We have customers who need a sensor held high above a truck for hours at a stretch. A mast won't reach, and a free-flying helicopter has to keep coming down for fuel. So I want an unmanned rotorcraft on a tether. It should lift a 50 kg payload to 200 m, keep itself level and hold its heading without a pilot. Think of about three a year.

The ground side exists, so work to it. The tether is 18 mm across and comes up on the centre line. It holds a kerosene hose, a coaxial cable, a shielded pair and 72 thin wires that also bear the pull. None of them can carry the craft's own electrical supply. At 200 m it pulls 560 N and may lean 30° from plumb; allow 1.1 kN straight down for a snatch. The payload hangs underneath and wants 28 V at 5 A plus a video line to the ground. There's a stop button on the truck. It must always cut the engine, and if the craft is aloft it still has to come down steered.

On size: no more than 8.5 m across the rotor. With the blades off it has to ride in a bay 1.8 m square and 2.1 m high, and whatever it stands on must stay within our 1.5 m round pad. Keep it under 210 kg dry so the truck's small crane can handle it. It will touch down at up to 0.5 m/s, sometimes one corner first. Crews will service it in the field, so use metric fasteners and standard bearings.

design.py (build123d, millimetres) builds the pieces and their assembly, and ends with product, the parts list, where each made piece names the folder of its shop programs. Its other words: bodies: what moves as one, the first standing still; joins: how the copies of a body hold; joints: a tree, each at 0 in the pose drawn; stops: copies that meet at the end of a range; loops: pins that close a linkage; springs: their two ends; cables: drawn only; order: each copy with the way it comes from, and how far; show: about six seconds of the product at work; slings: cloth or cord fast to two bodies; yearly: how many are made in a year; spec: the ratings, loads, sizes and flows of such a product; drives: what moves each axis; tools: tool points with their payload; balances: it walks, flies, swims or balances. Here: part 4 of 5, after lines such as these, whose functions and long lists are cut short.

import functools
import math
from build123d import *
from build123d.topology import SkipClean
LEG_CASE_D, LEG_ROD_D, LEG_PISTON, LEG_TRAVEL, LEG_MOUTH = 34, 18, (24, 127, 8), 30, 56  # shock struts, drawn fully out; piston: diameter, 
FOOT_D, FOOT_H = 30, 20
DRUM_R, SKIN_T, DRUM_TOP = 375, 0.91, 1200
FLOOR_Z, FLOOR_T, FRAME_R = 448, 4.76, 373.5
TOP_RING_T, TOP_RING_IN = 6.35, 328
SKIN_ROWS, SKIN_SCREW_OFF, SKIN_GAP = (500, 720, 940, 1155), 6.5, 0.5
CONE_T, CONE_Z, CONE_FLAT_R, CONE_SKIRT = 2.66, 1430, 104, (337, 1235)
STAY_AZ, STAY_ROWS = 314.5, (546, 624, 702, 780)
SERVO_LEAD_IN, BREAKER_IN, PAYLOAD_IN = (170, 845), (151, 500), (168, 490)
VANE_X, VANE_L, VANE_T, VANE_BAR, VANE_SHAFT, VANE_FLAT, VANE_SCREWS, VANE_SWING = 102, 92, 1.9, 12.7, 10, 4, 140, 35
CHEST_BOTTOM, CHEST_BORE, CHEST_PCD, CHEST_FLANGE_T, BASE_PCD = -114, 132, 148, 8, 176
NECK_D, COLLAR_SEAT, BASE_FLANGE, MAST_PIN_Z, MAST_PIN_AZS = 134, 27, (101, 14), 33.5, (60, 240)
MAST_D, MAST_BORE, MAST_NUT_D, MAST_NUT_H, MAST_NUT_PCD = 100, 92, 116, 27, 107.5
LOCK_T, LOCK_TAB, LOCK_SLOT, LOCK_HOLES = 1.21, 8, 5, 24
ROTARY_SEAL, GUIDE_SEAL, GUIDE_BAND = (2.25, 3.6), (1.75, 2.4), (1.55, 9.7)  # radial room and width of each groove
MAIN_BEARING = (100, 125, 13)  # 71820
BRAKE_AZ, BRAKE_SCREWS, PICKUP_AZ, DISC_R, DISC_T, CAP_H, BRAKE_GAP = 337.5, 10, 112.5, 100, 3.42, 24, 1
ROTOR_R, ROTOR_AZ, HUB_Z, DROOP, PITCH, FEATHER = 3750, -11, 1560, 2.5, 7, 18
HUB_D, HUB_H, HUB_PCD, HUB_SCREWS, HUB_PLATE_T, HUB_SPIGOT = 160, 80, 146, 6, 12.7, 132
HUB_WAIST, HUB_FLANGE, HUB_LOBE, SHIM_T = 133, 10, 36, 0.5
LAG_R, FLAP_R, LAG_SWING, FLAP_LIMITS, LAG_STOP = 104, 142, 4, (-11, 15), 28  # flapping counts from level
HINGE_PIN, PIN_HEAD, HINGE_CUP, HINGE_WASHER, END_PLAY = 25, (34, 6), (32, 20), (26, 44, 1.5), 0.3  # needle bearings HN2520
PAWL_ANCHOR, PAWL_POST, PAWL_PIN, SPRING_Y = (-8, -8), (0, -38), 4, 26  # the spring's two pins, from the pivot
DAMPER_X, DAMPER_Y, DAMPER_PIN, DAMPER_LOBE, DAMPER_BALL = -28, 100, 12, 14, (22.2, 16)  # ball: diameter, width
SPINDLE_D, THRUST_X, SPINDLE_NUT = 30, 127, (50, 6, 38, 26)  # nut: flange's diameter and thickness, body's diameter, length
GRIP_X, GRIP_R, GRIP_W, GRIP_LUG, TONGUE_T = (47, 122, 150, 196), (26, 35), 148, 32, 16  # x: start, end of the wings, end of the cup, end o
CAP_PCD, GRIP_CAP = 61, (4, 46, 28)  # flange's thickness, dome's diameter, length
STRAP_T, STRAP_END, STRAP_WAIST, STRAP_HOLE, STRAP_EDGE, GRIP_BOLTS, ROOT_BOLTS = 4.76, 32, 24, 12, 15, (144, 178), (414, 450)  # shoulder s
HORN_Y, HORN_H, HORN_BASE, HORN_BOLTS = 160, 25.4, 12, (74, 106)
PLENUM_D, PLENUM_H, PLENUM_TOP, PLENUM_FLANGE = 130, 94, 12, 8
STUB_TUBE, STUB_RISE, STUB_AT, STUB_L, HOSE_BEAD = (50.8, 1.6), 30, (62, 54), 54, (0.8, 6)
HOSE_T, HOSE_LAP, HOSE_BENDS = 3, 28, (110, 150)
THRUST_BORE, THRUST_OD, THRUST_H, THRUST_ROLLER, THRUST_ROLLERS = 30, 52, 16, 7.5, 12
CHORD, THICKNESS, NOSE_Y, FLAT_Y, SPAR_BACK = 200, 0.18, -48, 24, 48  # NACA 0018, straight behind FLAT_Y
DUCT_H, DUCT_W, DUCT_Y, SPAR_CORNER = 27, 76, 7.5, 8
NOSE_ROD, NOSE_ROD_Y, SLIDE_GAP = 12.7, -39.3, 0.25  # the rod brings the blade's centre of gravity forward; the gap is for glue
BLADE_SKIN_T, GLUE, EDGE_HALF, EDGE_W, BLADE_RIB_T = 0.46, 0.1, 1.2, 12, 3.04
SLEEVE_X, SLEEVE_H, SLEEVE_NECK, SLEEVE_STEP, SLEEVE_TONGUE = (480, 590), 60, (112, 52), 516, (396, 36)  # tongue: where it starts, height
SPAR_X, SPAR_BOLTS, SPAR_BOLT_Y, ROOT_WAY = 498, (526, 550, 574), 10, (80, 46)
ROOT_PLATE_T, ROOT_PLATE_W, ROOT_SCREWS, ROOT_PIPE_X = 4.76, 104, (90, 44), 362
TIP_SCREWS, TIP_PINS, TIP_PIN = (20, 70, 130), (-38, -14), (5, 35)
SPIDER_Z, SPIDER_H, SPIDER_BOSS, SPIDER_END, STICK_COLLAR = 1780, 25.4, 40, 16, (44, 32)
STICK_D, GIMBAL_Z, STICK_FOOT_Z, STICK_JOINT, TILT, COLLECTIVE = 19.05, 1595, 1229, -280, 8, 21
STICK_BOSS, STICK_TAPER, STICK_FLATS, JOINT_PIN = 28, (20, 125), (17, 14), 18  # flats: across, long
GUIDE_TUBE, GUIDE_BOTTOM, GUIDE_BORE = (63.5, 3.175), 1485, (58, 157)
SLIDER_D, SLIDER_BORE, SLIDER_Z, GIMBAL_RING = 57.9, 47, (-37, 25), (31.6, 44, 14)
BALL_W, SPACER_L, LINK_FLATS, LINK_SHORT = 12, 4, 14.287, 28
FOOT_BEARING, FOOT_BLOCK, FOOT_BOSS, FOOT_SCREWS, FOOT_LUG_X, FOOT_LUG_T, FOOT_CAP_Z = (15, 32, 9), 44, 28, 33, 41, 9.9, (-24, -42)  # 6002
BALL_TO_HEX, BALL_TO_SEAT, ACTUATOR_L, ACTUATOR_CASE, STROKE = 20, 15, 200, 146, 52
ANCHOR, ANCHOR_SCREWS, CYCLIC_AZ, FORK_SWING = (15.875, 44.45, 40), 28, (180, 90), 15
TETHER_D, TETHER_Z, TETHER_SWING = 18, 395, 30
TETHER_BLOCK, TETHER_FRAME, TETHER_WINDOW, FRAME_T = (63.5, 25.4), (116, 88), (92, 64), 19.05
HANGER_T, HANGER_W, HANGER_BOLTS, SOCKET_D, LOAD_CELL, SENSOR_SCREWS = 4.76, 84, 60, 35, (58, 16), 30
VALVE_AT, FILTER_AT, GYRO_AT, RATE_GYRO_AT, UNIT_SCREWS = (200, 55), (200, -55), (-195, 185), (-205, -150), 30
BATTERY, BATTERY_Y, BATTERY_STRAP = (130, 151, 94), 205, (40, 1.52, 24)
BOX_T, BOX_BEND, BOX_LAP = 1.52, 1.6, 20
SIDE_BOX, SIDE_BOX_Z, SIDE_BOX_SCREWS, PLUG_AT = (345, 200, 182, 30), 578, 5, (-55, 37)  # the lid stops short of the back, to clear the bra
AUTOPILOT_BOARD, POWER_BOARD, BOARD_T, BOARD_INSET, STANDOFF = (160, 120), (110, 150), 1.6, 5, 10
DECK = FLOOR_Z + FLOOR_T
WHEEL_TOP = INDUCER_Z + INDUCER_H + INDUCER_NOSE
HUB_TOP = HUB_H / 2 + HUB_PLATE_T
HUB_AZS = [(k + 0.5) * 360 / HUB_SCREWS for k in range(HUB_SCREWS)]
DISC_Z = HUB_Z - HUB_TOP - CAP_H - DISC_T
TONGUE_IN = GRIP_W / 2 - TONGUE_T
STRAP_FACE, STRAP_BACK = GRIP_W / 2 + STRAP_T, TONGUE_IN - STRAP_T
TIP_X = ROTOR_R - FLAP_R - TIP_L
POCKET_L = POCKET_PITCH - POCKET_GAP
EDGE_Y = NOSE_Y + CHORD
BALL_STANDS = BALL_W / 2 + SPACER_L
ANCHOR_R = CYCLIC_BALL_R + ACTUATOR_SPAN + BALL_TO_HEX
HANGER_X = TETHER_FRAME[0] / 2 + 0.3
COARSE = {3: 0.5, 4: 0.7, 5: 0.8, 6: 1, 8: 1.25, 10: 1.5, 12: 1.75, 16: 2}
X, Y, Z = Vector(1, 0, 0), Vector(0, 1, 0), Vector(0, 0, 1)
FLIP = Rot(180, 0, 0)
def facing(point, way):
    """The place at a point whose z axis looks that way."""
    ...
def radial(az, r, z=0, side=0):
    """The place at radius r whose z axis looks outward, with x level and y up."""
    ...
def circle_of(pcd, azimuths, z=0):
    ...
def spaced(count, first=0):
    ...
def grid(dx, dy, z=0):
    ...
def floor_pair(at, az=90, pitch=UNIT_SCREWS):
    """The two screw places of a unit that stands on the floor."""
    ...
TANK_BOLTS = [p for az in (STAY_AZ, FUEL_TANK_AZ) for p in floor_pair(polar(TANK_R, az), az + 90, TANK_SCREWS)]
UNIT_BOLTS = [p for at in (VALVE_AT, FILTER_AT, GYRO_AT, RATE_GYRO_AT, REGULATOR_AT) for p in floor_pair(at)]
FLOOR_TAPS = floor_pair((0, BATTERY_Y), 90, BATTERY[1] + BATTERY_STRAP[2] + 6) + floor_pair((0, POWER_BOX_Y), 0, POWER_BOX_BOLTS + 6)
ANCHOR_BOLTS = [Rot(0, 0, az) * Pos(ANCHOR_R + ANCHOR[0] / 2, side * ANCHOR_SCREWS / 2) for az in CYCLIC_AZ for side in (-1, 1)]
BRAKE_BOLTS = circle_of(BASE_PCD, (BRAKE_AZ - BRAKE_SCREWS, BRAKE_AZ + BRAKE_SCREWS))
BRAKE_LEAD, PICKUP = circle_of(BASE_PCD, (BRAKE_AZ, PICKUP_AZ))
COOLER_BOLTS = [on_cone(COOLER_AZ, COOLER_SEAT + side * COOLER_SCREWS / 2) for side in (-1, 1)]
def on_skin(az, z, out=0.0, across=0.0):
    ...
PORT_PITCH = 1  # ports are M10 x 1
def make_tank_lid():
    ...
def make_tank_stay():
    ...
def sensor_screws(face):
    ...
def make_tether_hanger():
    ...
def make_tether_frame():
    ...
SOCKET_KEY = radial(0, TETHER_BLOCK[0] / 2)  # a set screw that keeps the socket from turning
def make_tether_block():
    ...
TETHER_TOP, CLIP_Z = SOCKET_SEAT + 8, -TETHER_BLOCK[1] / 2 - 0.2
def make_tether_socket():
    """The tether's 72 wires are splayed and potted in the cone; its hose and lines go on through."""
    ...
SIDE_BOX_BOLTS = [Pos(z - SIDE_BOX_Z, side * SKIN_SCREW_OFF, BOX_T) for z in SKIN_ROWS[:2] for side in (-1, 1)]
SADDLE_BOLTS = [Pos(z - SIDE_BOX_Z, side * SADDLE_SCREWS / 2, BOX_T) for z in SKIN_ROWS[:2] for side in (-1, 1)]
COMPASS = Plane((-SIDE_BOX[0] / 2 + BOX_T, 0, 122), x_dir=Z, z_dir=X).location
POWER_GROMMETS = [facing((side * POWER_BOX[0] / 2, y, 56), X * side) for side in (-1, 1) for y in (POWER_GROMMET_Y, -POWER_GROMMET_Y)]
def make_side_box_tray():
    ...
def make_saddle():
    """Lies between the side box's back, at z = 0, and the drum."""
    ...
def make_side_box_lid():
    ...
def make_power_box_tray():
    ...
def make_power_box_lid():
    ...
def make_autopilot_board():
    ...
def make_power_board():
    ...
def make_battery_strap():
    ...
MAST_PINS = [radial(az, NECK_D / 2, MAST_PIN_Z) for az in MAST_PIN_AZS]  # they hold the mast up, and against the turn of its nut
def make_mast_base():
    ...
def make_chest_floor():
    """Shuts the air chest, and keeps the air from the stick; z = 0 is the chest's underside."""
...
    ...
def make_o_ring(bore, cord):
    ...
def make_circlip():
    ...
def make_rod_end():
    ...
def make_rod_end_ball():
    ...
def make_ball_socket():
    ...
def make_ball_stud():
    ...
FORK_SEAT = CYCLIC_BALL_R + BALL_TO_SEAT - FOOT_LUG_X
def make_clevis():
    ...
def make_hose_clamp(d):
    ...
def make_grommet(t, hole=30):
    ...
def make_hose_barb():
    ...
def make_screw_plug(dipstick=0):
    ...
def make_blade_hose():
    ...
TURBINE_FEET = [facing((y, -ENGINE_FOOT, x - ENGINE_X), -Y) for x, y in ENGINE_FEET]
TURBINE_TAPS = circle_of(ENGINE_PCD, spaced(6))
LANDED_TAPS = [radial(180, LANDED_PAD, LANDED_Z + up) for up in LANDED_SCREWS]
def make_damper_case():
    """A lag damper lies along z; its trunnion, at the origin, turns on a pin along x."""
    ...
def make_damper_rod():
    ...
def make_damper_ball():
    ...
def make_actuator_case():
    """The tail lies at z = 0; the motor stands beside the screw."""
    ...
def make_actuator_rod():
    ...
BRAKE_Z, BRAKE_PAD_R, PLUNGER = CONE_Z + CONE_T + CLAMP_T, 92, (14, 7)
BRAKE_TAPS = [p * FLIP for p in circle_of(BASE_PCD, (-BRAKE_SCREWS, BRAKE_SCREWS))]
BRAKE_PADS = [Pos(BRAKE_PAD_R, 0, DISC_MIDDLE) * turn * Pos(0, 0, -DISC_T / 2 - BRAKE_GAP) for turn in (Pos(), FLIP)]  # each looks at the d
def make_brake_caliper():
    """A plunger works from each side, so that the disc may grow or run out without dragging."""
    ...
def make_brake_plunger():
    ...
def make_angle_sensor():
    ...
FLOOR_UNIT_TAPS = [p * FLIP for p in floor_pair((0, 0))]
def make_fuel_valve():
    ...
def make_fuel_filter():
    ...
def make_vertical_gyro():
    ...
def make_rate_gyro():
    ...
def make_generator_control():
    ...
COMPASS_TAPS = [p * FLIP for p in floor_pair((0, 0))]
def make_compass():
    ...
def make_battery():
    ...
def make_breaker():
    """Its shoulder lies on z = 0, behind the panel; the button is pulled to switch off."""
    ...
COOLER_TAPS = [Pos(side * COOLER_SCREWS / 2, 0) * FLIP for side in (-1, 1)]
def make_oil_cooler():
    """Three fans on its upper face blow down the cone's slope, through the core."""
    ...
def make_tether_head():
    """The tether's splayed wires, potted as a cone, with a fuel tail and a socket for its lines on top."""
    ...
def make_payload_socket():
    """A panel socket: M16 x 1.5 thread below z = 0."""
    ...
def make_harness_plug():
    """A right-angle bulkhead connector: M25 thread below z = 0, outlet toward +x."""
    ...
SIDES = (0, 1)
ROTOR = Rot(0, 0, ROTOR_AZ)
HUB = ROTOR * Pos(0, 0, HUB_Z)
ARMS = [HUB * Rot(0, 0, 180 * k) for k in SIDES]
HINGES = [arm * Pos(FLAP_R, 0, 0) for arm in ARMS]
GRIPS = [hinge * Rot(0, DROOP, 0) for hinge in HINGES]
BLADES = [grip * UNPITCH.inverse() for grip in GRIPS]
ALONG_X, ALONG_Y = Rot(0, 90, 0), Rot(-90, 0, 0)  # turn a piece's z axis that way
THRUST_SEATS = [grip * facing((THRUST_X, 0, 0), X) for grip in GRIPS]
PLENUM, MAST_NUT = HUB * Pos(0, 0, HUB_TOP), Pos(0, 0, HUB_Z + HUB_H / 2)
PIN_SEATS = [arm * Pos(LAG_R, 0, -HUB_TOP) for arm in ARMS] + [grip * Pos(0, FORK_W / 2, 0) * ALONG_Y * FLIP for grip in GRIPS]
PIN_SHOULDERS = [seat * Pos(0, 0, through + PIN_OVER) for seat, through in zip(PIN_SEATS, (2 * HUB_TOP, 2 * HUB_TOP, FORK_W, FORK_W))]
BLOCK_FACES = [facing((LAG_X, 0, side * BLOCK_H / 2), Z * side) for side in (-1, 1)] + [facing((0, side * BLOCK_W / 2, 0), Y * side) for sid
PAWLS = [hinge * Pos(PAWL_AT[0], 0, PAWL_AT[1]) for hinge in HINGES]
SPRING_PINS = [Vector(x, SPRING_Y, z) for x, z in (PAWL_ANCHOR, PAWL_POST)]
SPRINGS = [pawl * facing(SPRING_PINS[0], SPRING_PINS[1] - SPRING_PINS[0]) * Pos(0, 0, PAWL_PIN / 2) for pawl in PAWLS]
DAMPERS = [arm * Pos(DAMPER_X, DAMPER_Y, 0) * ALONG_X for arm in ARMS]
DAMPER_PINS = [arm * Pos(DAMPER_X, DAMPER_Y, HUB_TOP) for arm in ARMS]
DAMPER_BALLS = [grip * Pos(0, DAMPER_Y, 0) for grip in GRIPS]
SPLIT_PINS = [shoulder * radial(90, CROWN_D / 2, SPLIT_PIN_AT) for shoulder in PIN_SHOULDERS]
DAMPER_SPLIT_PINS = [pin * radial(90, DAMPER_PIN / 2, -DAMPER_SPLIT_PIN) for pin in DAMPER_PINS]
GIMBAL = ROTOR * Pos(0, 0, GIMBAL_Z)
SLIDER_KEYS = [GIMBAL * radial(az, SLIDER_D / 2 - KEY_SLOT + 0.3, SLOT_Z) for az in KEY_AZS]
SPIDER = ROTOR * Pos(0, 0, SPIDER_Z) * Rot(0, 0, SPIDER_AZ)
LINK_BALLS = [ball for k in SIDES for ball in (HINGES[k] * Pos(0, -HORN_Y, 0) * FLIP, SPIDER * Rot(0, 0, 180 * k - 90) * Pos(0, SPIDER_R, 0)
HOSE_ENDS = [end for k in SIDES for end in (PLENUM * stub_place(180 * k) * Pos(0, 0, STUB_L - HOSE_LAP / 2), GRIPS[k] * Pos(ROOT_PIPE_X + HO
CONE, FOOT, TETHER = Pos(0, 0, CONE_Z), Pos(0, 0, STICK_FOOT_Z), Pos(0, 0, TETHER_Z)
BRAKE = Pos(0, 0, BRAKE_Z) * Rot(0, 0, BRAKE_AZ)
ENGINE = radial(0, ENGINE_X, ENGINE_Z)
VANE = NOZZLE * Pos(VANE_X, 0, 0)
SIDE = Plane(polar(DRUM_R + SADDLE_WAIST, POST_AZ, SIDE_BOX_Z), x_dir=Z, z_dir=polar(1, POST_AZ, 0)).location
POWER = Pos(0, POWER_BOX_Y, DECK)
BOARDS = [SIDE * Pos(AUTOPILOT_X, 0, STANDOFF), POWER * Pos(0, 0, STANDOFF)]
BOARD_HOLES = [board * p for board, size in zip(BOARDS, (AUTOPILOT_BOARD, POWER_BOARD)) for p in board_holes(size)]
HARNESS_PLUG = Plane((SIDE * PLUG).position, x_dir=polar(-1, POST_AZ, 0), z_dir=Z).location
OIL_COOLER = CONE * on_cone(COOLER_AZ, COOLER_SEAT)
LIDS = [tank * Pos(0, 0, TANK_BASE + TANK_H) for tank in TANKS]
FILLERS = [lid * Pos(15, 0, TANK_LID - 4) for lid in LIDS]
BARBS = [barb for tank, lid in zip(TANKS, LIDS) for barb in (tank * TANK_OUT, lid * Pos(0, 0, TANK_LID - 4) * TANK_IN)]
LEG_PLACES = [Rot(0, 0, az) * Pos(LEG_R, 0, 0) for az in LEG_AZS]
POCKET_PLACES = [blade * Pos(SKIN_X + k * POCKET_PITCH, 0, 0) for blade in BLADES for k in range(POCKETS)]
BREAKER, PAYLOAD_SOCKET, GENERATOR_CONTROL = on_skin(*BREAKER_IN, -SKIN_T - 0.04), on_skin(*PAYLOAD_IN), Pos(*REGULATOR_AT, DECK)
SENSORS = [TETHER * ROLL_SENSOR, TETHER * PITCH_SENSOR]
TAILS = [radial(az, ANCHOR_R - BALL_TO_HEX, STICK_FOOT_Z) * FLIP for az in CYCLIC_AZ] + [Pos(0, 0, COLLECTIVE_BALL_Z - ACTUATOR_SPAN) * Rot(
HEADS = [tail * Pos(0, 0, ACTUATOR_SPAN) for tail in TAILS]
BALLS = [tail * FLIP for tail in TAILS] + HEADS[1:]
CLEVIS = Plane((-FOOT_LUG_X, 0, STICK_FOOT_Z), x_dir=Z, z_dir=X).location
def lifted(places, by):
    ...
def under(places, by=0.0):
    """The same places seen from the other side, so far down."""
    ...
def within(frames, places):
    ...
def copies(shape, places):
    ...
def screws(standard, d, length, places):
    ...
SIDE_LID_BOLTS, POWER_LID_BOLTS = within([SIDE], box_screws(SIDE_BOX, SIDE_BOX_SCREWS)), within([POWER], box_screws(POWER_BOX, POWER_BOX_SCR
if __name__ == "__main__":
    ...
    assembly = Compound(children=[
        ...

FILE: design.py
        *copies(make_tank_lid(), LIDS),  # Tank lid
        Rot(0, 0, STAY_AZ) * Pos(DRUM_R - SKIN_T - 0.05, 0, STAY_ROWS[0] - 15) * make_tank_stay(),  # Tank stay-1
        *copies(make_hose_barb(), BARBS),  # Hose barb
        *copies(make_ring(16.2, 20, 1.5), FILLERS),  # Plug seal
        FILLERS[0] * Pos(0, 0, 1.5) * make_screw_plug(dipstick=80),  # Oil plug-1
        FILLERS[1] * Pos(0, 0, 1.5) * make_screw_plug(),  # Fuel plug-1
        *screws(4762, 6, 16, under(lifted(TANK_BOLTS + UNIT_BOLTS, FLOOR_Z))),  # Floor screw
        Pos(*VALVE_AT, DECK) * make_fuel_valve(),  # Fuel valve-1
        Pos(*FILTER_AT, DECK) * make_fuel_filter(),  # Fuel filter-1
        OIL_COOLER * make_oil_cooler(),  # Oil cooler-1
        *screws(4762, 6, 12, under(within([CONE], COOLER_BOLTS), CONE_T + 0.04)),  # Cooler screw
        # Electrics
        Pos(*GYRO_AT, DECK) * make_vertical_gyro(),  # Vertical gyro-1
        Pos(*RATE_GYRO_AT, DECK) * make_rate_gyro(),  # Rate gyro-1
        Pos(0, BATTERY_Y, DECK) * make_battery(),  # Battery-1
        Pos(0, BATTERY_Y, DECK) * make_battery_strap(),  # Battery strap-1
        BREAKER * make_breaker(),  # Battery breaker-1
        on_skin(*BREAKER_IN) * make_nut(12, 18, 6),  # Breaker nut-1
        GENERATOR_CONTROL * make_generator_control(),  # Generator control-1
        PAYLOAD_SOCKET * make_payload_socket(),  # Payload socket-1
        *copies(make_nut(16, 19, 2.8), under([PAYLOAD_SOCKET], SKIN_T + 0.1)),  # Socket nut
        *screws(7380, 4, 6, lifted(FLOOR_TAPS, DECK + BOX_T)),  # Deck screw
        SIDE * make_side_box_tray(),  # Side box tray-1
        SIDE * make_side_box_lid(),  # Side box lid-1
        *copies(make_saddle(), [SIDE * Pos(z - SIDE_BOX_Z, 0, 0) for z in SKIN_ROWS[:2]]),  # Saddle
        *screws(7380, 4, 10, within([SIDE], SADDLE_BOLTS)),  # Saddle screw
        *screws(4762, 4, 20, within([SIDE], SIDE_BOX_BOLTS)),  # Side box screw
        POWER * make_power_box_tray(),  # Power box tray-1
        POWER * make_power_box_lid(),  # Power box lid-1
        *screws(7380, 4, 6, SIDE_LID_BOLTS + POWER_LID_BOLTS),  # Lid screw
        *copies(make_clinch_nut(4), under(SIDE_LID_BOLTS + POWER_LID_BOLTS, 2 * BOX_T)),  # Lid nut
        *copies(make_grommet(BOX_T), within([POWER], POWER_GROMMETS)),  # Box grommet
        *copies(make_ring(3, 4.2, STANDOFF), lifted(BOARD_HOLES, -STANDOFF)),  # Standoff
        BOARDS[0] * make_autopilot_board(),  # Autopilot board-1
        BOARDS[1] * make_power_board(),  # Power board-1
        *screws(4762, 3, 8, lifted(BOARD_HOLES, BOARD_T)),  # Board screw
        SIDE * COMPASS * make_compass(),  # Compass-1
        *screws(7380, 4, 10, under(within([SIDE * COMPASS], floor_pair((0, 0))), BOX_T)),  # Compass screw
        HARNESS_PLUG * make_harness_plug(),  # Harness plug-1
        *copies(make_nut(25, 30, 3.5), under([HARNESS_PLUG], BOX_T)),  # Plug nut
        # Tether joint
        *copies(make_tether_hanger(), [TETHER, TETHER * Rot(0, 0, 180)]),  # Tether hanger
        TETHER * make_tether_frame(),  # Tether frame-1
        TETHER * make_tether_block(),  # Tether block-1
        *copies(make_dowel(10, 16), [TETHER * radial(az, HANGER_X + HANGER_T - 16) for az in (0, 180)]),  # Roll pin

        *copies(make_dowel(10, 24), [TETHER * radial(az, TETHER_FRAME[1] / 2 - 24) for az in (90, 270)]),  # Pitch pin
        *copies(make_dowel(6, 3, 0.2), SENSORS),  # Sensor magnet
        *copies(make_angle_sensor(), SENSORS),  # Angle sensor
        *screws(4762, 3, 6, [p for sensor in SENSORS for p in sensor_screws(sensor * Pos(0, 0, 3))]),  # Sensor screw
        TETHER * Pos(0, 0, TETHER_BLOCK[1] / 2) * make_ring(SOCKET_D + 1, *LOAD_CELL, 0.5),  # Load cell-1
        TETHER * make_tether_socket(),  # Tether socket-1
        TETHER * SOCKET_KEY * make_screw(4026, 5, 16),  # Socket key-1
        TETHER * Pos(0, 0, TETHER_TOP) * make_tether_head(),  # Tether head-1
        TETHER * Pos(0, 0, CLIP_Z - 1.55) * make_circlip(),  # Socket circlip-1
        # Mast, air chest and brake
        CONE * make_mast_base(),  # Mast base-1
        *screws(4762, 6, 25, circle_of(BASE_PCD, spaced(8), BRAKE_Z)),  # Base screw
        CONE * Pos(0, 0, COLLAR_SEAT) * make_mast(),  # Mast-1
        *copies(make_dowel(6, 20), lifted(within([CONE], MAST_PINS), -20)),  # Mast pin
        CONE * Pos(0, 0, CHEST_BOTTOM) * make_chest_floor(),  # Chest floor-1
        CONE * Pos(0, 0, CHEST_BOTTOM + 5) * make_o_ring(127, 3),  # Chest seal-1
        *screws(4762, 5, 20, under(circle_of(CHEST_PCD, spaced(6), CONE_Z + CHEST_BOTTOM - CHEST_FLANGE_T))),  # Chest screw
        *copies(make_ring(MAST_D, 108.75, MAIN_BEARING[2], 0.5), lifted([HUB], -HUB_H / 2) + lifted([HUB], SPACER_HALF)),  # Main bearing inner ring
        *copies(make_ring(108.85, *MAIN_BEARING[1:], 0.5), lifted([HUB], -HUB_H / 2) + lifted([HUB], SPACER_HALF)),  # Main bearing outer ring
        HUB * make_inner_spacer(),  # Inner spacer-1
        HUB * make_outer_spacer(),  # Outer spacer-1
        MAST_NUT * make_mast_nut(),  # Mast nut-1
        MAST_NUT * Pos(0, 0, MAST_NUT_H) * make_lock_ring(),  # Lock ring-1
        *screws(4762, 3, 6, lifted(within([MAST_NUT], LOCK_SCREWS), MAST_NUT_H + LOCK_T)),  # Lock screw
        BRAKE * make_brake_caliper(),  # Brake caliper-1
        *copies(make_brake_plunger(), within([BRAKE], BRAKE_PADS)),  # Brake plunger
        *screws(4762, 6, 35, under(within([CONE], BRAKE_BOLTS), BASE_FLANGE[1])),  # Brake screw
        PICKUP * Pos(0, 0, DISC_Z - 71.5) * make_dowel(8, 70),  # Rotor pickup-1
        PICKUP * Pos(0, 0, BRAKE_Z) * make_nut(8, 13, 4),  # Pickup nut-1
        # Hub
        HUB * make_hub_barrel(),  # Hub barrel-1
        *copies(make_hub_plate(), lifted([HUB], -HUB_TOP) + lifted([HUB], HUB_H / 2)),  # Hub plate
        HUB * Pos(0, 0, -HUB_TOP) * make_bearing_cap(),  # Bearing cap-1
        ROTOR * Pos(0, 0, DISC_Z) * make_brake_disc(),  # Brake disc-1
        *screws(4762, 6, 50, under(within([ROTOR], circle_of(HUB_PCD, HUB_AZS, DISC_Z)))),  # Cap screw
        HUB * Pos(0, 0, HUB_H / 2) * make_ring(117, MAIN_BEARING[1] - 0.2, SHIM_T),  # Bearing shim-1
        PLENUM * make_plenum(),  # Plenum-1
        *copies(make_plenum_stub(), [PLENUM * stub_place(180 * k) for k in SIDES]),  # Plenum stub
        *copies(make_scarfed_ring(MAST_NUT_D, MAST_NUT_D + 2 * ROTARY_SEAL[0] - 0.5, ROTARY_SEAL[1] - 0.1), [PLENUM * Pos(0, 0, z - ROTARY_SEAL[1] / 2) for z in SEAL_ZS]),  # Rotary seal
        *screws(4762, 6, 30, within([PLENUM], circle_of(HUB_PCD, HUB_AZS, PLENUM_FLANGE))),  # Plenum screw
        # Hinges and grips
        *copies(make_hinge_block(), HINGES),  # Hinge block
        *copies(make_ring(HINGE_PIN + 0.03, *HINGE_CUP, 0.5), lifted(within(HINGES, BLOCK_FACES), -HINGE_CUP[1] - 0.2)),  # Hinge bearing
        *copies(make_ring(*HINGE_WASHER), within(HINGES, BLOCK_FACES)),  # Hinge washer
        *copies(make_grease_nipple(), within(HINGES, NIPPLES) + within(GRIPS, [GRIP_END * Pos(0, 0, GRIP_CAP[2])])),  # Grease nipple
        *copies(make_droop_pawl(), PAWLS),  # Droop pawl
        *copies(make_dowel(8, 40), within(PAWLS, [facing((0, -20, 0), Y)])),  # Pawl pin
        *copies(make_dowel(PAWL_PIN, 50, 0.4), within(PAWLS, [facing(SPRING_PINS[0] + Y * 4, -Y)])),  # Spring anchor
        *copies(make_dowel(PAWL_PIN, 36, 0.4), within(PAWLS, [facing(SPRING_PINS[1] + Y * 4, -Y)])),  # Spring post
        *copies(make_pawl_spring(), SPRINGS),  # Pawl spring
        *copies(make_dowel(8, 24), within(ARMS, [Pos(LAG_R + LAG_STOP, 0, -HUB_TOP)])),  # Lag stop
        *copies(make_lag_pin(), PIN_SEATS[:2]),  # Lag pin
        *copies(make_flap_pin(), PIN_SEATS[2:]),  # Flap pin
        *copies(make_ring(17, 30, 3), PIN_SHOULDERS),  # Pin washer
        *copies(make_castle_nut(), lifted(PIN_SHOULDERS, 3)),  # Pin nut
        *copies(make_split_pin(4, CROWN_D), SPLIT_PINS),  # Split pin
        *copies(make_damper_case(), DAMPERS),  # Damper case
        *copies(make_damper_rod(), DAMPERS),  # Damper rod
        *copies(make_damper_ball(), DAMPER_BALLS),  # Damper ball
        *copies(make_flange_nut(), within(DAMPER_BALLS, [facing((0, DAMPER_BALL[1] / 2, 0), Y)])),  # Damper nut
        *copies(make_damper_pin(), DAMPER_PINS),  # Damper pin
        *copies(make_ring(13, 24, 2.5), under(DAMPER_PINS, 2 * HUB_TOP)),  # Damper washer
        *copies(make_split_pin(3.2, DAMPER_PIN), DAMPER_SPLIT_PINS),  # Damper split pin
        *copies(make_spindle(), GRIPS),  # Spindle
        *copies(make_grip(), GRIPS),  # Grip
        *copies(make_flanged_bush(SPINDLE_D, 34, 16, 42, 2), within(GRIPS, [facing((GRIP_X[0], 0, 0), -X)])),  # Inner grip bush
        *copies(make_ring(SPINDLE_D, 34, 20, 0.3), within(GRIPS, [facing((THRUST_X - 21, 0, 0), X)])),  # Outer grip bush
        *copies(make_ring(THRUST_BORE + 2, THRUST_OD, THRUST_WASHER, 0.6), THRUST_SEATS),  # Thrust bearing housing washer
        *copies(make_thrust_rollers(), THRUST_SEATS),  # Thrust bearing rollers
        *copies(make_ring(THRUST_BORE, THRUST_OD - 0.2, THRUST_WASHER, 0.6), lifted(THRUST_SEATS, THRUST_H - THRUST_WASHER)),  # Thrust bearing shaft washer
        *copies(make_spindle_nut(), within(GRIPS, [Pos(NUT_X, 0, 0) * ALONG_X])),  # Spindle nut
        *copies(make_dowel(4, 36, 0.4), within(GRIPS, [Pos(NUT_PIN_X, 0, -18)])),  # Nut pin
        *copies(make_grip_cap(), within(GRIPS, [GRIP_END])),  # Grip cap
        *screws(4762, 4, 12, lifted(within(within(GRIPS, [GRIP_END]), CAP_SCREWS), GRIP_CAP[0])),  # Grip screw
        *copies(make_strap(), within(GRIPS, [Pos(0, y, 0) * ALONG_Y for y in (-STRAP_FACE, -TONGUE_IN, STRAP_BACK, GRIP_W / 2)])),  # Strap
        *copies(make_pitch_horn(), GRIPS),  # Pitch horn
        *screws(4762, 10, 30, within(GRIPS, strap_bolts(HORN_BOLTS, GRIP_W / 2 + HORN_BASE)[:2])),  # Horn bolt
        *copies(make_shoulder_screw(), within(GRIPS, strap_bolts(GRIP_BOLTS, STRAP_FACE) + strap_bolts(ROOT_BOLTS, STRAP_FACE))),  # Strap bolt
        *copies(make_flange_nut(), under(within(GRIPS, strap_bolts(GRIP_BOLTS, STRAP_BACK) + strap_bolts(ROOT_BOLTS, STRAP_BACK)))),  # Strap nut
        # Blades
        *copies(make_root_sleeve(), GRIPS),  # Root sleeve
        *copies(make_root_plate(), GRIPS),  # Root plate
        *copies(make_root_pipe(), within(GRIPS, [facing((ROOT_PIPE_X, 0, 0), -X)])),  # Root pipe
        *screws(4762, 5, 16, within(GRIPS, root_screws(SLEEVE_X[0] - ROOT_PLATE_T))),  # Root screw
        *copies(make_spar(), BLADES),  # Spar
        *copies(make_nose_weight(), within(BLADES, [facing((SPAR_X + 1, NOSE_ROD_Y - SLIDE_GAP + 0.02, 0), X)])),  # Nose weight
        *screws(4762, 8, 65, within(GRIPS, [Pos(x, SPAR_BOLT_Y, SLEEVE_NECK[1] / 2) for x in SPAR_BOLTS])),  # Spar bolt
        *copies(make_nut(8, 13, 6.4, 8), under(within(GRIPS, [Pos(x, SPAR_BOLT_Y, -SLEEVE_NECK[1] / 2) for x in SPAR_BOLTS]))),  # Spar nut
        *copies(make_blade_skin(), within(POCKET_PLACES, [Pos(POCKET_L / 2, (FLAT_Y + EDGE_Y) / 2, s * tail_half((FLAT_Y + EDGE_Y) / 2, BLADE_SKIN_T / 2)) * Rot(-s * TAIL_ANGLE, 0, 0) for s in (-1, 1)])),  # Blade skin
        *copies(make_trailing_edge(), POCKET_PLACES),  # Trailing edge
        *copies(make_blade_rib(), within(POCKET_PLACES, [radial(0, x) for x in (0, POCKET_L - BLADE_RIB_T)])),  # Blade rib
        *copies(make_tip_upper(), within(BLADES, [Pos(TIP_X, 0, 0)])),  # Tip upper
        *copies(make_tip_lower(), within(BLADES, [Pos(TIP_X, 0, 0)])),  # Tip lower
        *screws(10642, 4, 30, within(BLADES, [tip_screw_seat(TIP_X + x) for x in TIP_SCREWS])),  # Tip screw
        *copies(make_dowel(*TIP_PIN), within(BLADES, [Pos(TIP_X + x, DUCT_Y, -TIP_PIN[1] / 2) for x in TIP_PINS])),  # Tip pin
        *copies(make_blade_hose(), ARMS),  # Blade hose
        *copies(make_ring(STUB_TUBE[0] - 0.45, STUB_TUBE[0] + 2 * HOSE_T, HOSE_LAP / 2), HOSE_ENDS[1::2]),  # Blade hose end
        *copies(make_hose_clamp(STUB_TUBE[0] + 2 * HOSE_T), [end * Rot(0, 0, 90) for end in HOSE_ENDS]),  # Hose clamp
        # Pitch control
        ROTOR * Pos(0, 0, GUIDE_BOTTOM) * make_guide_tube(),  # Guide tube-1
        Pos(0, 0, GUIDE_BOTTOM + GUIDE_SEAL_Z) * make_scarfed_ring(2 * GUIDE_SEAL_R + 0.5, GUIDE_TUBE[0] + 2 * GUIDE_GAP, GUIDE_SEAL[1] - 0.1),  # Guide seal-1
        Pos(0, 0, GUIDE_BOTTOM + GUIDE_BAND_Z) * make_scarfed_ring(2 * GUIDE_BAND_R, 2 * (GUIDE_BAND_R + GUIDE_BAND[0]), GUIDE_BAND[1] - 0.2),  # Guide band-1
        *copies(make_dowel(6, 36), lifted(within([PLENUM], GUIDE_PINS), -36.2)),  # Guide pin
        *copies(make_dowel(KEY_D, KEY_D, 0.3), SLIDER_KEYS),  # Slider key
        GIMBAL * make_slider(),  # Slider-1
        GIMBAL * make_gimbal_ring(),  # Gimbal ring-1
        *copies(make_dowel(6, 12), [GIMBAL * radial(az, SLIDER_D / 2 - 12.5) for az in (0, 180)]),  # Slider pin
        *copies(make_dowel(6, 40), [GIMBAL * radial(90, -20), SPIDER * radial(90, -20)]),  # Stick pin
        *copies(make_ring(6, 12, 0.5), [GIMBAL * radial(az, r + 0.02) for az, r in zip(spaced(4), (GIMBAL_RING[1] / 2, STICK_BOSS / 2) * 2)]),  # Gimbal washer
        GIMBAL * make_stick(),  # Stick-1
        GIMBAL * make_stick_foot(),  # Stick foot-1
        GIMBAL * JOINT_PIN_AT * Pos(0, 0, -18.5) * make_dowel(4, 18, 0.4),  # Joint pin-1
        Pos(0, 0, STICK_COLLAR_Z) * make_stick_collar(),  # Stick collar-1
        SPIDER * make_spider(),  # Spider-1
        SPIDER * Pos(0, 0, SPIDER_H / 2) * make_ring(13, 24, 2.5),  # Spider washer-1
        *copies(make_lock_nut(12), lifted([SPIDER], SPIDER_H / 2 + 2.5) + under([FOOT], FOOT_BEARING[2])),  # Stick nut
        *copies(make_pitch_link(), [hinge * Pos(0, -HORN_Y, 0) for hinge in HINGES]),  # Pitch link
        *copies(make_rod_end(), LINK_BALLS[::2]),  # Rod end
        *copies(make_rod_end(), LINK_BALLS[1::2]),  # Upper rod end
        *copies(make_rod_end_ball(), LINK_BALLS[::2]),  # Rod end ball
        *copies(make_rod_end_ball(), LINK_BALLS[1::2]),  # Upper rod end ball
        *copies(make_nut(8, 13, 4), lifted(LINK_BALLS[::2], -LINK_SHORT)),  # Link nut
        *copies(make_nut(8, 13, 4), lifted(LINK_BALLS[1::2], -LINK_SHORT)),  # Upper link nut
        *copies(make_ball_spacer(), within(LINK_BALLS, [facing((0, s * BALL_W / 2, 0), Y * s) for s in (-1, 1)])),  # Ball spacer
        *screws(4762, 8, 35, within(LINK_BALLS, [facing((0, BALL_STANDS, 0), Y)])),  # Link bolt
        FOOT * make_foot_housing(),  # Foot housing-1
        *copies(make_ring(FOOT_BEARING[0], 20.4, FOOT_BEARING[2]), lifted([FOOT], -FOOT_BEARING[2]) + [FOOT]),  # Foot bearing inner ring
        *copies(make_ring(20.5, *FOOT_BEARING[1:], 0.3), lifted([FOOT], -FOOT_BEARING[2]) + [FOOT]),  # Foot bearing outer ring
        FOOT * make_foot_cap(),  # Foot cap-1
        *screws(4762, 4, 16, under(within([FOOT], grid(FOOT_SCREWS, FOOT_SCREWS, FOOT_CAP_Z[0] - 6)))),  # Foot screw
        *copies(make_actuator_case(), lifted(TAILS, BALL_TO_SEAT)),  # Actuator case
        *copies(make_actuator_rod(), lifted(TAILS, BALL_TO_SEAT)),  # Actuator rod
        *copies(make_ball_socket(), BALLS),  # Ball socket
        *copies(make_ball_stud(), BALLS),  # Ball stud
        CLEVIS * make_clevis(),  # Clevis-1
        CLEVIS * facing((0, -10, 0), Y) * make_dowel(10, 20),  # Clevis pin-1
        *copies(make_anchor_block(), [Rot(0, 0, az) * Pos(ANCHOR_R, 0, DRUM_TOP) for az in CYCLIC_AZ]),  # Anchor block
        *screws(4762, 6, 20, under(lifted(ANCHOR_BOLTS, DRUM_TOP - TOP_RING_T))),  # Anchor screw
    ])


# ================================================================ product
WHITE, RED, ORANGE, YELLOW = "#e9e7e2 paint", "#b01c30 paint", "#f07a1a paint", "#d9a514 paint"
GREY, OLIVE, BLACK, SOOT = "#85878a paint", "#4d503f paint", "black paint", "#3a3028 paint"  # the last is a silicone paint for 650 C
STEEL, CRMO, STAINLESS = "mild steel S235", "alloy steel 42CrMo4", "stainless steel 304"  # the 42CrMo4 is bought quenched and tempered to 30 HRC
CASE_STEEL = "case-hardening steel 16MnCr5"
AL6061, AL7075, AL5052 = "aluminium 6061-T6", "aluminium 7075-T6", "aluminium 5052-H32"
ANODISED, ZINC = "anodised aluminium", "zinc steel"


def made(material, finish, *names):
    return {name: {"folder": name.lower().replace(" ", "_"), "material": material, "finish": finish} for name in names}


def stock(standard, *names, **more):
    return {name: {"bought": standard, **more} for name in names}


def unit(name, grams, finish, material="aluminium", **more):
    return {"bought": name, "grams": grams, "finish": finish, "material": material, **more}


def at(place, *point):
    return list((place * Pos(*point or (0, 0, 0))).position)


def way(place, *direction):
    """A direction of this place in the product's frame; its z axis if none is given."""
    return list(Vector(at(place, *direction or (0, 0, 1))) - place.position)


def thread(d, depth, *places, pitch=None, male=False):
    return [{"male": male, "d": d, "pitch": pitch or COARSE[d], "from": at(p), "to": at(p, 0, 0, -depth)} for p in places]


def each(name, *numbers):
    """Copies by number, or the first so many."""
    return [f"{name}-{n}" for n in (numbers[0] if not isinstance(numbers[0], int) else numbers if len(numbers) > 1 else range(1, numbers[0] + 1))]


def share(k, **counts):
    """The copies of blade k, given how many of each piece a blade has."""
    return [f"{name.replace('_', ' ')}-{k * n + i + 1}" for name, n in counts.items() for i in range(n)]


def one(*names):
    return [f"{name}-1" for name in names]


TURBINE = "single-shaft gas turbine motor 115 kW at 46000 rpm, with 28 V 1.5 kW starter-generator, fuel control and oil pump"
ACTUATOR = "linear servo actuator 28 V 3 A, 600 N, 100 mm/s, stroke 104, with amplifier and position feedback"
YAW_SERVO = "geared rotary servo 28 V 2 A, 12 N m, 125 C, with amplifier and potentiometer"
CALIPER = "twin-piston caliper brake with solenoid actuator 28 V 2 A, 2 kN, spring return"
MAIN = "angular contact ball bearing 71820, 100 x 125 x 13, sealed, high-temperature grease"
THRUST = "cylindrical roller thrust bearing 81206, 30 x 52 x 16"
ROD_END, FINE_ROD_END = (f"high-misalignment rod end {size}, male, right-hand, bore 8, 22 degrees each way, 10 kN" for size in ("M8", "M8x1"))
HOSE = "fabric-reinforced silicone hose, bore 51, 200 C, 4 bar"
LEG_STRUT = "oil-damped shock strut 34 x 195, stroke 30, spring 25 N/mm with 100 N preload, 5 N s/mm, magnetic piston"
LAG_DAMPER = "hydraulic damper, trunnion and spherical eye at 170, stroke 16, 150 N s/mm, relief at 3 kN"
BALL_JOINT = "axial ball joint M10, 25 degrees each way"

pieces = {
    **made(STEEL, RED, "Lower ring", "Middle ring", "Eye ring half", "Lower strut", "Upper strut", "Funnel rib", "Spoke", "Gusset", "Leg socket", "Cage flange"),
    **made(STEEL, ZINC, "Tether hanger", "Brake disc"),
    **made(AL5052, WHITE, "Front panel", "Left panel", "Rear panel", "Hatch", "Oil hatch", "Vent cowl", "Side box tray", "Side box lid"),
    **made(AL5052, ANODISED, "Power box tray", "Power box lid", "Battery strap"),
    **made(AL5052, ORANGE, "Funnel"),
    **made(AL5052, RED, "Top cone"),
    **made(AL5052, BLACK, "Elbow collar"),
    **made(AL6061, WHITE, "Elbow neck", "Elbow gore", "Elbow mouth", "Saddle"),
    **made(AL6061, RED, "Mast base", "Clamp ring", "Rim cleat"),
    **made(AL6061, ANODISED, "Floor", "Floor beam", "Post", "Rail post", "Cross rail", "Top ring", "Engine mount", "Compressor cover", "Shroud", "Chest floor", "Bearing cap",
           "Pitch link", "Foot housing", "Foot cap", "Anchor block", "Blade rib", "Tether frame", "Tether block"),
    **made(AL6061, "aluminium", "Compressor casing", "Diffuser", "Duct riser", "Duct gore", "Duct spur", "Tank shell", "Tank base", "Tank lid", "Tank stay"),
    **made(AL6061, OLIVE, "Plenum", "Plenum stub", "Grip cap"),
    **made(AL6061, GREY, "Spar", "Blade skin", "Trailing edge", "Root sleeve", "Root plate", "Root pipe"),
    **made(AL6061, YELLOW, "Tip upper", "Tip lower"),
    **made(AL7075, OLIVE, "Hub plate", "Grip", "Pitch horn"),
    **made(AL7075, "aluminium", "Spider"),
    **made("titanium Ti-6Al-4V", "titanium", "Impeller", "Inducer"),
    **made(CRMO, "blackened steel", "Mast", "Inner spacer", "Outer spacer", "Hinge block", "Droop pawl", "Spindle", "Spindle nut", "Stick", "Stick foot", "Stick collar", "Tether socket", "Ball spacer"),
    **made(CRMO, ZINC, "Strap"),
    **made(CRMO, OLIVE, "Hub barrel"),
    **made(CRMO, "chrome", "Mast nut"),
    **made(CASE_STEEL, "blackened steel", "Lag pin", "Flap pin"),
    **made("brass C360", "brass", "Nose weight"),
    **made(STAINLESS, SOOT, "Exhaust pipe", "Nozzle frame", "Nozzle cap", "Vane pad", "Nozzle brace"),
    **made(STAINLESS, "stainless steel", "Vane shaft", "Yaw vane", "Lock ring", "Guide tube", "Inlet screen", "Heat shield", "Pawl spring"),
    **made("phosphor bronze", "bronze", "Slider", "Gimbal ring"),
    **made("FR4", "green", "Autopilot board", "Power board"),
    **stock("ISO4762 M3x6", "Sensor screw", "Lock screw"),
    **stock("ISO4762 M3x8", "Board screw"),
    **stock("ISO4762 M4x12", "Grip screw"),
    **stock("ISO4762 M4x16", "Foot screw", "Switch screw"),
    **stock("ISO4762 M4x20", "Side box screw"),
    **stock("ISO4762 M5x8", "Brace screw", material="stainless steel", finish="stainless steel"),
    **stock("ISO4762 M5x16", "Root screw"),
    **stock("ISO4762 M5x20", "Chest screw", "Shroud screw"),
    **stock("ISO4762 M5x30", "Servo screw", material="stainless steel", finish="stainless steel"),
    **stock("ISO4762 M6x12", "Cooler screw"),
    **stock("ISO4762 M6x16", "Floor screw"),
    **stock("ISO4762 M6x20", "Rim bolt", "Anchor screw"),
    **stock("ISO4762 M6x20", "Payload bolt", finish="blackened steel"),
    **stock("ISO4762 M6x25", "Rail screw", "Base screw"),
    **stock("ISO4762 M6x30", "Plenum screw"),
    **stock("ISO4762 M6x35", "Brake screw"),
    **stock("ISO4762 M6x40", "Leg bolt"),
    **stock("ISO4762 M6x50", "Cap screw"),
    **stock("ISO4762 M8x20", "Beam bolt"),
    **stock("ISO4762 M8x25", "Hanger bolt"),
    **stock("ISO4762 M8x30", "Post screw"),
    **stock("ISO4762 M8x35", "Link bolt"),
    **stock("ISO4762 M8x65", "Spar bolt"),
    **stock("ISO4762 M10x30", "Horn bolt"),
    **stock("ISO4762 M10x110", "Engine bolt"),
    **stock("ISO7380 M4x10", "Skin screw", finish=WHITE),
    **stock("ISO7380 M4x10", "Collar screw", "Compass screw", "Saddle screw"),
    **stock("ISO7380 M4x10", "Vane screw", material="stainless steel", finish="stainless steel"),
    **stock("ISO7380 M4x6", "Deck screw"),
    **stock("ISO7380 M6x10", "Cone screw"),
    **stock("ISO7380 M6x12", "Stay screw", finish="blackened steel"),
    **stock("ISO10642 M4x30", "Tip screw"),
    **stock("ISO10642 M5x16", "Cover screw"),
    **stock("ISO10642 M6x20", "Casing screw"),
    **stock("ISO4026 M5x16", "Socket key"),
    **stock("ISO7380 M4x6", "Hatch screw", "Lid screw", finish="blackened steel"),
    **stock("CLINCH M4", "Hatch nut", "Lid nut"),
    **stock("CLINCH M6", "Payload nut"),
    **stock("ISO10511 M4", "Collar nut"),
    **stock("ISO7040 M6", "Leg nut", "Rim nut"),
    **stock("ISO7040 M8", "Beam nut"),
    **stock("ISO7040 M12", "Stick nut"),
    **stock("ISO4035 M8", "Link nut"),
    **stock("ISO4035 M8x1", "Pickup nut", "Upper link nut"),
    **stock("ISO4035 M12x1", "Breaker nut"),
    **stock("ISO7089 M12", "Spider washer", "Damper washer"),
    **stock("ISO7089 M16", "Pin washer"),
    **stock("ISO2338 4x12", "Impeller pin"),
    **stock("ISO2338 4x18", "Joint pin"),
    **stock("ISO2338 4x36", "Nut pin"),
    **stock("ISO2338 10x16", "Roll pin"),
    **stock("ISO2338 10x20", "Clevis pin"),
    **stock("ISO2338 10x24", "Pitch pin"),
    **stock("STANDOFF M3x10", "Standoff"),
    **stock("MAGNET 6x3", "Sensor magnet"),
    **stock("BEARING 6002", "Foot bearing inner ring", "Foot bearing outer ring"),
    **stock("ORING 127x3", "Chest seal", material="rubber FKM"),
    "Rotary seal": unit("rotary seal ring for a 116 shaft, scarf-cut, springs inward, carbon-filled PTFE, dry, 260 C", 5, "black plastic", "PTFE", flexible=True),
    "Guide seal": unit("rotary seal ring for a 64 bore, scarf-cut, springs outward, carbon-filled PTFE, dry, 260 C", 1, "black plastic", "PTFE", flexible=True),
    "Guide band": unit("guide band 9.5 x 1.55, carbon-filled PTFE, cut to length", 6, "black plastic", "PTFE", flexible=True),
    "Bearing shim": unit("laminated shim 117 x 125 x 0.5, peeled to preload the bearings", 6, "stainless steel", "stainless steel"),
    "Gimbal washer": unit("shim ring 6 x 12 x 0.5, steel, DIN 988", 0.3, "steel", "steel"),
    "Slider pin": unit("hardened dowel pin DIN 6325 6 x 12", 3, "ground steel", "hardened steel"),
    "Guide pin": unit("hardened dowel pin DIN 6325 6 x 36", 8, "ground steel", "hardened steel"),
    "Stick pin": unit("hardened dowel pin DIN 6325 6 x 40", 9, "ground steel", "hardened steel"),
    "Mast pin": unit("hardened dowel pin DIN 6325 6 x 20", 4, "ground steel", "hardened steel"),
    "Pawl pin": unit("hardened dowel pin DIN 6325 8 x 40", 16, "ground steel", "hardened steel"),
    "Tip pin": unit("grooved pin ISO 8740 5 x 35", 5, "stainless steel", "stainless steel"),
    "Spring anchor": unit("grooved pin with a neck for a spring, DIN 1469 4 x 50", 5, ZINC, "steel"),
    "Spring post": unit("grooved pin with a neck for a spring, DIN 1469 4 x 36", 3.5, ZINC, "steel"),
    "Damper pin": unit("clevis pin ISO 2341 B 12 x 115, hardened", 110, ZINC, "hardened steel"),
    "Split pin": unit("split pin ISO 1234 4 x 28", 3, ZINC, "mild steel", set=True),
    "Damper split pin": unit("split pin ISO 1234 3.2 x 18", 1.2, ZINC, "mild steel", set=True),
    "Pin nut": unit("castle nut DIN 935 M16x1.5", 38, ZINC, "steel", threads=thread(16, 13, Pos(0, 0, 13), pitch=1.5)),
    "Strap bolt": unit("shoulder screw 12 x 25, M10, ISO 7379, 12.9", 46, "blackened steel", "alloy steel", threads=thread(10, 13, Pos(0, 0, -28), male=True)),
    **dict.fromkeys(("Strap nut", "Damper nut"), unit("all-metal flange lock nut ISO 7044 M10", 12, ZINC, "steel", threads=thread(10, 11.4, Pos(0, 0, 11.4)))),
    "Impeller nut": unit("all-metal lock nut ISO 7042 M12", 16, ZINC, "steel", threads=thread(12, 12, Pos(0, 0, 12))),
    "Grease nipple": unit("straight cone-head grease nipple M6", 3, ZINC, "steel", threads=thread(6, 5.5, Pos(), male=True)),
    "Socket nut": unit("hex lock nut M16x1.5", 3, "brass", "brass", threads=thread(16, 2.8, Pos(0, 0, 2.8), pitch=1.5)),
    "Lag stop": unit("hardened dowel pin DIN 6325 8 x 24", 9, "ground steel", "hardened steel"),
    "Slider key": unit("hardened cylindrical roller DIN 5402 8 x 8", 3, "ground steel", "bearing steel"),
    "Spar nut": unit("all-metal lock nut ISO 7042 M8", 6, ZINC, "steel", threads=thread(8, 8, Pos(0, 0, 8))),
    "Servo spacer": unit("steatite spacer 13 x 5.3 x 8", 2, "white ceramic", "ceramic"),
    "Impeller washer": unit("large washer ISO 7093 M12", 22, ZINC, "steel"),
    "Impeller key": unit("parallel key DIN 6885 A 6 x 6 x 14", 4, "steel", "steel"),
    "Socket circlip": unit("shaft circlip DIN 471 35 x 1.5", 4, "blackened steel", "spring steel", flexible=True),
    "Plug nut": unit("hex lock nut M25x1.5", 9, "brass", "brass", threads=thread(25, 3.5, Pos(0, 0, 3.5), pitch=1.5)),
    "Hose barb": unit("hose barb fitting M10x1, hose 6 mm, straight, brass", 14, "brass", "brass", threads=thread(10, 8, Pos(), pitch=PORT_PITCH, male=True)),
    "Oil plug": unit("screw plug M16x1.5, vented, with dipstick", 31, ZINC, "steel", threads=thread(16, 12, Pos(), pitch=1.5, male=True)),
    "Fuel plug": unit("screw plug DIN908 M16x1.5, steel", 24, ZINC, "steel", threads=thread(16, 12, Pos(), pitch=1.5, male=True)),
    "Plug seal": unit("flat sealing ring DIN 7603 16 x 20 x 1.5, copper, for M16", 1.4, "copper", "copper, annealed"),
    "Rubber foot": unit("rubber foot 30 x 20 with stud M8 x 20", 28, "black rubber", "rubber", threads=thread(8, 20, Pos(0, 0, FOOT_H + 20), male=True)),
    "Skin grommet": unit("rubber grommet for a 30 mm hole, 30 x 24, 1 mm panel", 4, "black rubber", "rubber", flexible=True),
    "Box grommet": unit("rubber grommet for a 30 mm hole, 30 x 24, 1.5 mm panel", 4, "black rubber", "rubber", flexible=True),
    "Floor grommet": unit("rubber grommet for a 12 mm hole, 12 x 6, 6 mm panel", 1.5, "black rubber", "rubber", flexible=True),
    "Hinge bearing": unit("full-complement drawn cup needle bearing HN2520, 25 x 32 x 20", 40, "bright steel", "bearing steel"),
    "Hinge washer": unit("thrust washer 26 x 44 x 1.5, steel, bronze and PTFE", 11, "bronze", "steel, bronze and PTFE"),
    "Inner grip bush": unit("flanged composite bush 30 x 34 x 16, steel, bronze and PTFE", 31, "bronze", "steel, bronze and PTFE"),
    "Outer grip bush": unit("wrapped bush 30 x 34 x 20, steel, bronze and PTFE", 30, "bronze", "steel, bronze and PTFE"),
    "Vane bush": unit("flanged graphite bronze bush 10 x 16 x 10, dry, 600 C", 13, "bronze", "graphite bronze"),
    "Main bearing inner ring": unit(MAIN, 140, "ground steel", "bearing steel"),
    "Main bearing outer ring": unit(MAIN, 170, "ground steel", "bearing steel"),
    "Thrust bearing housing washer": unit(THRUST, 44, "ground steel", "bearing steel 100Cr6"),
    "Thrust bearing rollers": unit(THRUST, 33, "bright steel", "bearing steel 100Cr6 rollers in a cage"),
    "Thrust bearing shaft washer": unit(THRUST, 46, "ground steel", "bearing steel 100Cr6"),
    "Rod end": unit(ROD_END, 22, ZINC, "steel", threads=thread(8, 25, Pos(0, 0, -17), male=True)),
    "Rod end ball": unit(ROD_END, 10, "chrome", "bearing steel"),
    "Upper rod end": unit(FINE_ROD_END, 22, ZINC, "steel", threads=thread(8, 25, Pos(0, 0, -17), pitch=1, male=True)),
    "Upper rod end ball": unit(FINE_ROD_END, 10, "chrome", "bearing steel"),
    "Damper case": unit(LAG_DAMPER, 330, OLIVE),
    "Damper rod": unit(LAG_DAMPER, 140, "chrome", "steel"),
    "Damper ball": unit(LAG_DAMPER, 25, "chrome", "bearing steel"),
    "Leg": unit(LEG_STRUT, 350, WHITE, threads=thread(4, 9, *LANDED_TAPS)),
    "Leg rod": unit(LEG_STRUT, 150, "chrome", "steel", threads=thread(8, 23, Pos(0, 0, FOOT_H) * FLIP)),
    "Ball socket": unit(BALL_JOINT, 45, ZINC, "steel", threads=thread(10, 11, Pos(0, 0, -BALL_TO_SEAT), male=True)),
    "Ball stud": unit(BALL_JOINT, 50, "steel", "steel", threads=thread(10, 11, Pos(0, 0, BALL_TO_HEX + 11), male=True)),
    "Clevis": unit("clevis 10 x 20 with stud M10", 60, ZINC, "steel", threads=thread(10, 11, Pos(0, 0, -FORK_SEAT), male=True)),
    "Blade hose": unit(HOSE, 310, "black rubber", "silicone", flexible=True),
    "Blade hose end": unit(HOSE, 10, "black rubber", "silicone", flexible=True),
    "Duct sleeve": unit("fabric-reinforced silicone hose, bore 76, 200 C, 4 bar", 115, "#c8501e rubber", "silicone", flexible=True),
    "Hose clamp": unit("worm-drive hose clamp 50-70", 25, "stainless steel", "stainless steel"),
    "Duct clamp": unit("worm-drive hose clamp 70-90", 30, "stainless steel", "stainless steel"),
    "Exhaust clamp": unit("worm-drive hose clamp 190-210", 60, "stainless steel", "stainless steel"),
    "Turbine": unit(TURBINE, 40000, "#8a8780 steel", "steel", threads=thread(6, 14, *TURBINE_TAPS) + thread(10, 18, *TURBINE_FEET)),
    "Turbine shaft": unit(TURBINE, 520, "ground steel", "steel", threads=thread(12, 20, Pos(0, 0, WHEEL_TOP + 19), male=True)),

    "Actuator case": unit(ACTUATOR, 1000, "dark grey paint", threads=thread(10, 13, FLIP)),
    "Actuator rod": unit(ACTUATOR, 200, "chrome", "steel", threads=thread(10, 13, Pos(0, 0, ACTUATOR_L))),
    "Yaw servo": unit(YAW_SERVO, 550, BLACK),
    "Yaw servo output": unit(YAW_SERVO, 40, "steel", "steel"),
    "Brake caliper": unit(CALIPER, 610, "aluminium", threads=thread(6, 14, *BRAKE_TAPS)),
    "Brake plunger": unit(CALIPER, 8, "dark grey steel", "steel"),
    "Rotor pickup": unit("inductive proximity sensor M8x1, 28 V, 150 C", 25, "stainless steel", "stainless steel", threads=thread(8, 70, Pos(0, 0, 70), pitch=1, male=True)),
    "Landed switch": unit("magnetic cylinder sensor, block, 28 V, PNP, 100 mA", 30, WHITE, "PBT"),
    "Angle sensor": unit("magnetic angle sensor 5 V", 15, "black plastic", "PBT"),
    "Load cell": unit("ring load cell 10 kN, 5 V, with amplifier", 180, "stainless steel", "stainless steel"),
    "Vertical gyro": unit("vertical gyro with accelerometers, 28 V 0.8 A", 1800, BLACK, threads=thread(6, 12, *FLOOR_UNIT_TAPS)),
    "Rate gyro": unit("yaw rate gyro 28 V 0.3 A", 400, BLACK, threads=thread(6, 12, *FLOOR_UNIT_TAPS)),
    "Compass": unit("flux-gate compass 28 V 0.1 A", 350, BLACK, threads=thread(4, 10, *COMPASS_TAPS)),
    "Fuel valve": unit("solenoid shut-off valve for kerosene, 28 V 0.6 A, normally closed", 350, "brass", "brass", threads=thread(6, 12, *FLOOR_UNIT_TAPS)),
    "Fuel filter": unit("fuel filter 10 micron, hose 6", 250, "aluminium", threads=thread(6, 12, *FLOOR_UNIT_TAPS)),
    "Oil cooler": unit("oil cooler 4 kW, aluminium core, with three guarded 60 mm fans, 28 V 2.4 A", 1500, "#4a3520 paint", threads=thread(6, 10, *COOLER_TAPS)),
    "Generator control": unit("generator control 28 V 60 A, with regulator, start contactor, cut-out and 150 A fuse link", 450, BLACK, threads=thread(6, 12, *FLOOR_UNIT_TAPS)),
    "Payload socket": unit("circular panel socket M16x1.5, 4 ways, 10 A", 20, "nickel", "brass", threads=thread(16, 12, Pos(), pitch=1.5, male=True)),
    "Tether head": unit("potted end of the tether, 72 wires, with fuel tail and 7-pole socket", 90, "brass", "brass"),
    "Battery": unit("sealed lead battery 24 V 7 Ah", 5000, "dark grey plastic", "ABS"),
    "Battery breaker": unit("push-pull circuit breaker 28 V 35 A, bushing M12x1", 110, "black plastic", "phenolic", threads=thread(12, 9, Pos(0, 0, 9), pitch=1, male=True)),
    "Harness plug": unit("right-angle bayonet connector with bulkhead M25, 41 ways", 160, BLACK, threads=thread(25, 12, Pos(), pitch=1.5, male=True)),
}
for name, threads in {
    "Mast": thread(MAST_D, MAST_NUT_H + 1, Pos(0, 0, MAST_TOP), pitch=1.5, male=True),
    "Mast base": thread(8, 14, PICKUP, pitch=1) + thread(6, 14, *circle_of(BASE_PCD, spaced(8))) + thread(5, 14, *circle_of(CHEST_PCD, spaced(6), CHEST_BOTTOM + 14)),
    "Mast nut": thread(MAST_D, MAST_NUT_H, Pos(0, 0, MAST_NUT_H), pitch=1.5) + thread(3, 7, *lifted(LOCK_SCREWS, MAST_NUT_H)),
    "Spindle": thread(24, NUT_END + 1 - SPINDLE_THREAD, facing((NUT_END + 1, 0, 0), X), pitch=1.5, male=True),
    "Spindle nut": thread(24, NUT_END - SPINDLE_THREAD + 1, Pos(0, 0, SPINDLE_NUT[3]), pitch=1.5),
}.items():
    pieces[name]["threads"] = threads

# ---- What moves as one, and the joints between.
CONTROLS = ("pitch", "roll", "collective")
bodies = {
    "frame": one("Floor"),
    "rotor": one("Hub barrel", "Outer spacer", "Bearing cap", "Brake disc", "Bearing shim", "Plenum", "Guide tube", "Guide seal", "Guide band") + each("Cap screw", HUB_SCREWS) + each("Plenum screw", HUB_SCREWS)
    + share(0, Guide_pin=2, Slider_key=2, Hub_plate=2, Main_bearing_outer_ring=2, Plenum_stub=2, Rotary_seal=2, Blade_hose=2) + each("Hose clamp", 1, 3)
    + share(0, Lag_stop=2, Lag_pin=2, Pin_washer=2, Pin_nut=2, Split_pin=2, Damper_pin=2, Damper_washer=2, Damper_split_pin=2),
    "slider": one("Slider") + each("Slider pin", 2) + each("Gimbal washer", 1, 3),
    "gimbal": one("Gimbal ring"),
    "stick": one("Stick", "Stick foot", "Joint pin", "Stick collar", "Spider", "Spider washer") + share(0, Stick_pin=2, Stick_nut=2, Foot_bearing_inner_ring=2, Upper_rod_end_ball=2)
    + each("Gimbal washer", 2, 4) + each("Link bolt", 2, 4) + each("Ball spacer", 3, 4, 7, 8),
    "foot": one("Foot housing", "Foot cap", "Clevis pin") + each("Foot bearing outer ring", 2) + each("Foot screw", 4) + each("Ball stud", 4, 5),
    "impeller": one("Turbine shaft", "Impeller key", "Impeller", "Inducer", "Impeller washer", "Impeller nut") + each("Impeller pin", 2),
    "vane": one("Vane shaft", "Yaw vane", "Yaw servo output") + each("Vane screw", 2),
    "tether frame": one("Tether frame", "Sensor magnet") + each("Roll pin", 2) + ["Angle sensor-2"] + each("Sensor screw", 3, 4),
    "tether": one("Tether block", "Load cell", "Tether socket", "Tether head", "Socket key", "Socket circlip") + each("Pitch pin", 2) + ["Sensor magnet-2"],
}


def joint(name, kind, on, moves, place, axis=(0, 0, 1), **more):
    return {"name": name, "type": kind, "on": on, "moves": moves, "at": at(place), "axis": way(place, *axis), **more}


joints = [
    joint("rotor", "hinge", "frame", "rotor", HUB),
    joint("spider lift", "slide", "rotor", "slider", GIMBAL, range=[-COLLECTIVE, COLLECTIVE]),
    joint("spider tilt", "hinge", "slider", "gimbal", GIMBAL, (1, 0, 0), range=[-TILT, TILT]),
    joint("spider lean", "hinge", "gimbal", "stick", GIMBAL, (0, 1, 0), range=[-TILT, TILT]),
    joint("foot bearing", "hinge", "stick", "foot", FOOT),
    joint("compressor", "hinge", "frame", "impeller", ENGINE),
    joint("yaw vane", "hinge", "frame", "vane", VANE, range=[-VANE_SWING, VANE_SWING]),
    joint("tether roll", "hinge", "frame", "tether frame", TETHER, (1, 0, 0), range=[-TETHER_SWING, TETHER_SWING], holds_by="load"),
    joint("tether pitch", "hinge", "tether frame", "tether", TETHER, (0, 1, 0), range=[-TETHER_SWING, TETHER_SWING], holds_by="load"),
]
loops, springs, BRAKES = [], [], ("rotor brake", "upper brake")
stops = [{"joint": "spider lift", "at": end, "between": one("Slider", "Slider key")} for end in (-COLLECTIVE, COLLECTIVE)]
for k, name in enumerate(BRAKES):
    bodies[f"{name} plunger"] = share(k, Brake_plunger=1)
    joints.append(joint(name, "slide", "frame", f"{name} plunger", BRAKE * BRAKE_PADS[k], range=[0, BRAKE_GAP]))
    stops.append({"joint": name, "at": BRAKE_GAP, "between": share(k, Brake_plunger=1) + one("Brake disc")})
# Standing, the struts sink by 14 to 19. With the lag dampers they keep the craft out of ground resonance: from 150 to 440 rpm its rocking dies away within a second.
for k, place in enumerate(LEG_PLACES):
    bodies[f"foot {k + 1}"] = share(k, Leg_rod=1, Rubber_foot=1)
    joints.append(joint(f"leg {k + 1}", "slide", "frame", f"foot {k + 1}", place * Pos(0, 0, LEG_MOUTH), range=[0, LEG_TRAVEL], holds_by="load"))
    stops += [{"joint": f"leg {k + 1}", "at": end, "between": share(k, Leg_rod=1, Leg=1)} for end in (0, LEG_TRAVEL)]
for k, name in enumerate(CONTROLS):
    bodies[f"{name} case"] = [f"Actuator case-{k + 1}", f"Ball socket-{k + 1}"]
    bodies[f"{name} rod"] = [f"Actuator rod-{k + 1}", f"Ball socket-{k + 3}" if k else "Clevis-1"]
    stroke = COLLECTIVE if name == "collective" else STROKE - 1
    mouth = TAILS[k] * Pos(0, 0, ACTUATOR_CASE)
    if name == "pitch":  # its fork keeps the foot from turning with the stick
        joints += [joint("pitch fork", "hinge", "foot", "pitch rod", CLEVIS, (0, 1, 0), range=[-FORK_SWING, FORK_SWING]),
                   joint(name, "slide", "pitch rod", "pitch case", mouth * FLIP, range=[-stroke, stroke])]
        loops.append({"type": "ball", "between": ["pitch case", "frame"], "at": at(TAILS[k])})
    else:
        joints += [joint(f"{name} anchor", "ball", "frame", f"{name} case", TAILS[k]), joint(name, "slide", f"{name} case", f"{name} rod", mouth, range=[-stroke, stroke])]
        loops.append({"type": "ball", "between": [f"{name} rod", "foot"], "at": at(HEADS[k])})
FLAP_RANGE = [limit + DROOP for limit in FLAP_LIMITS]
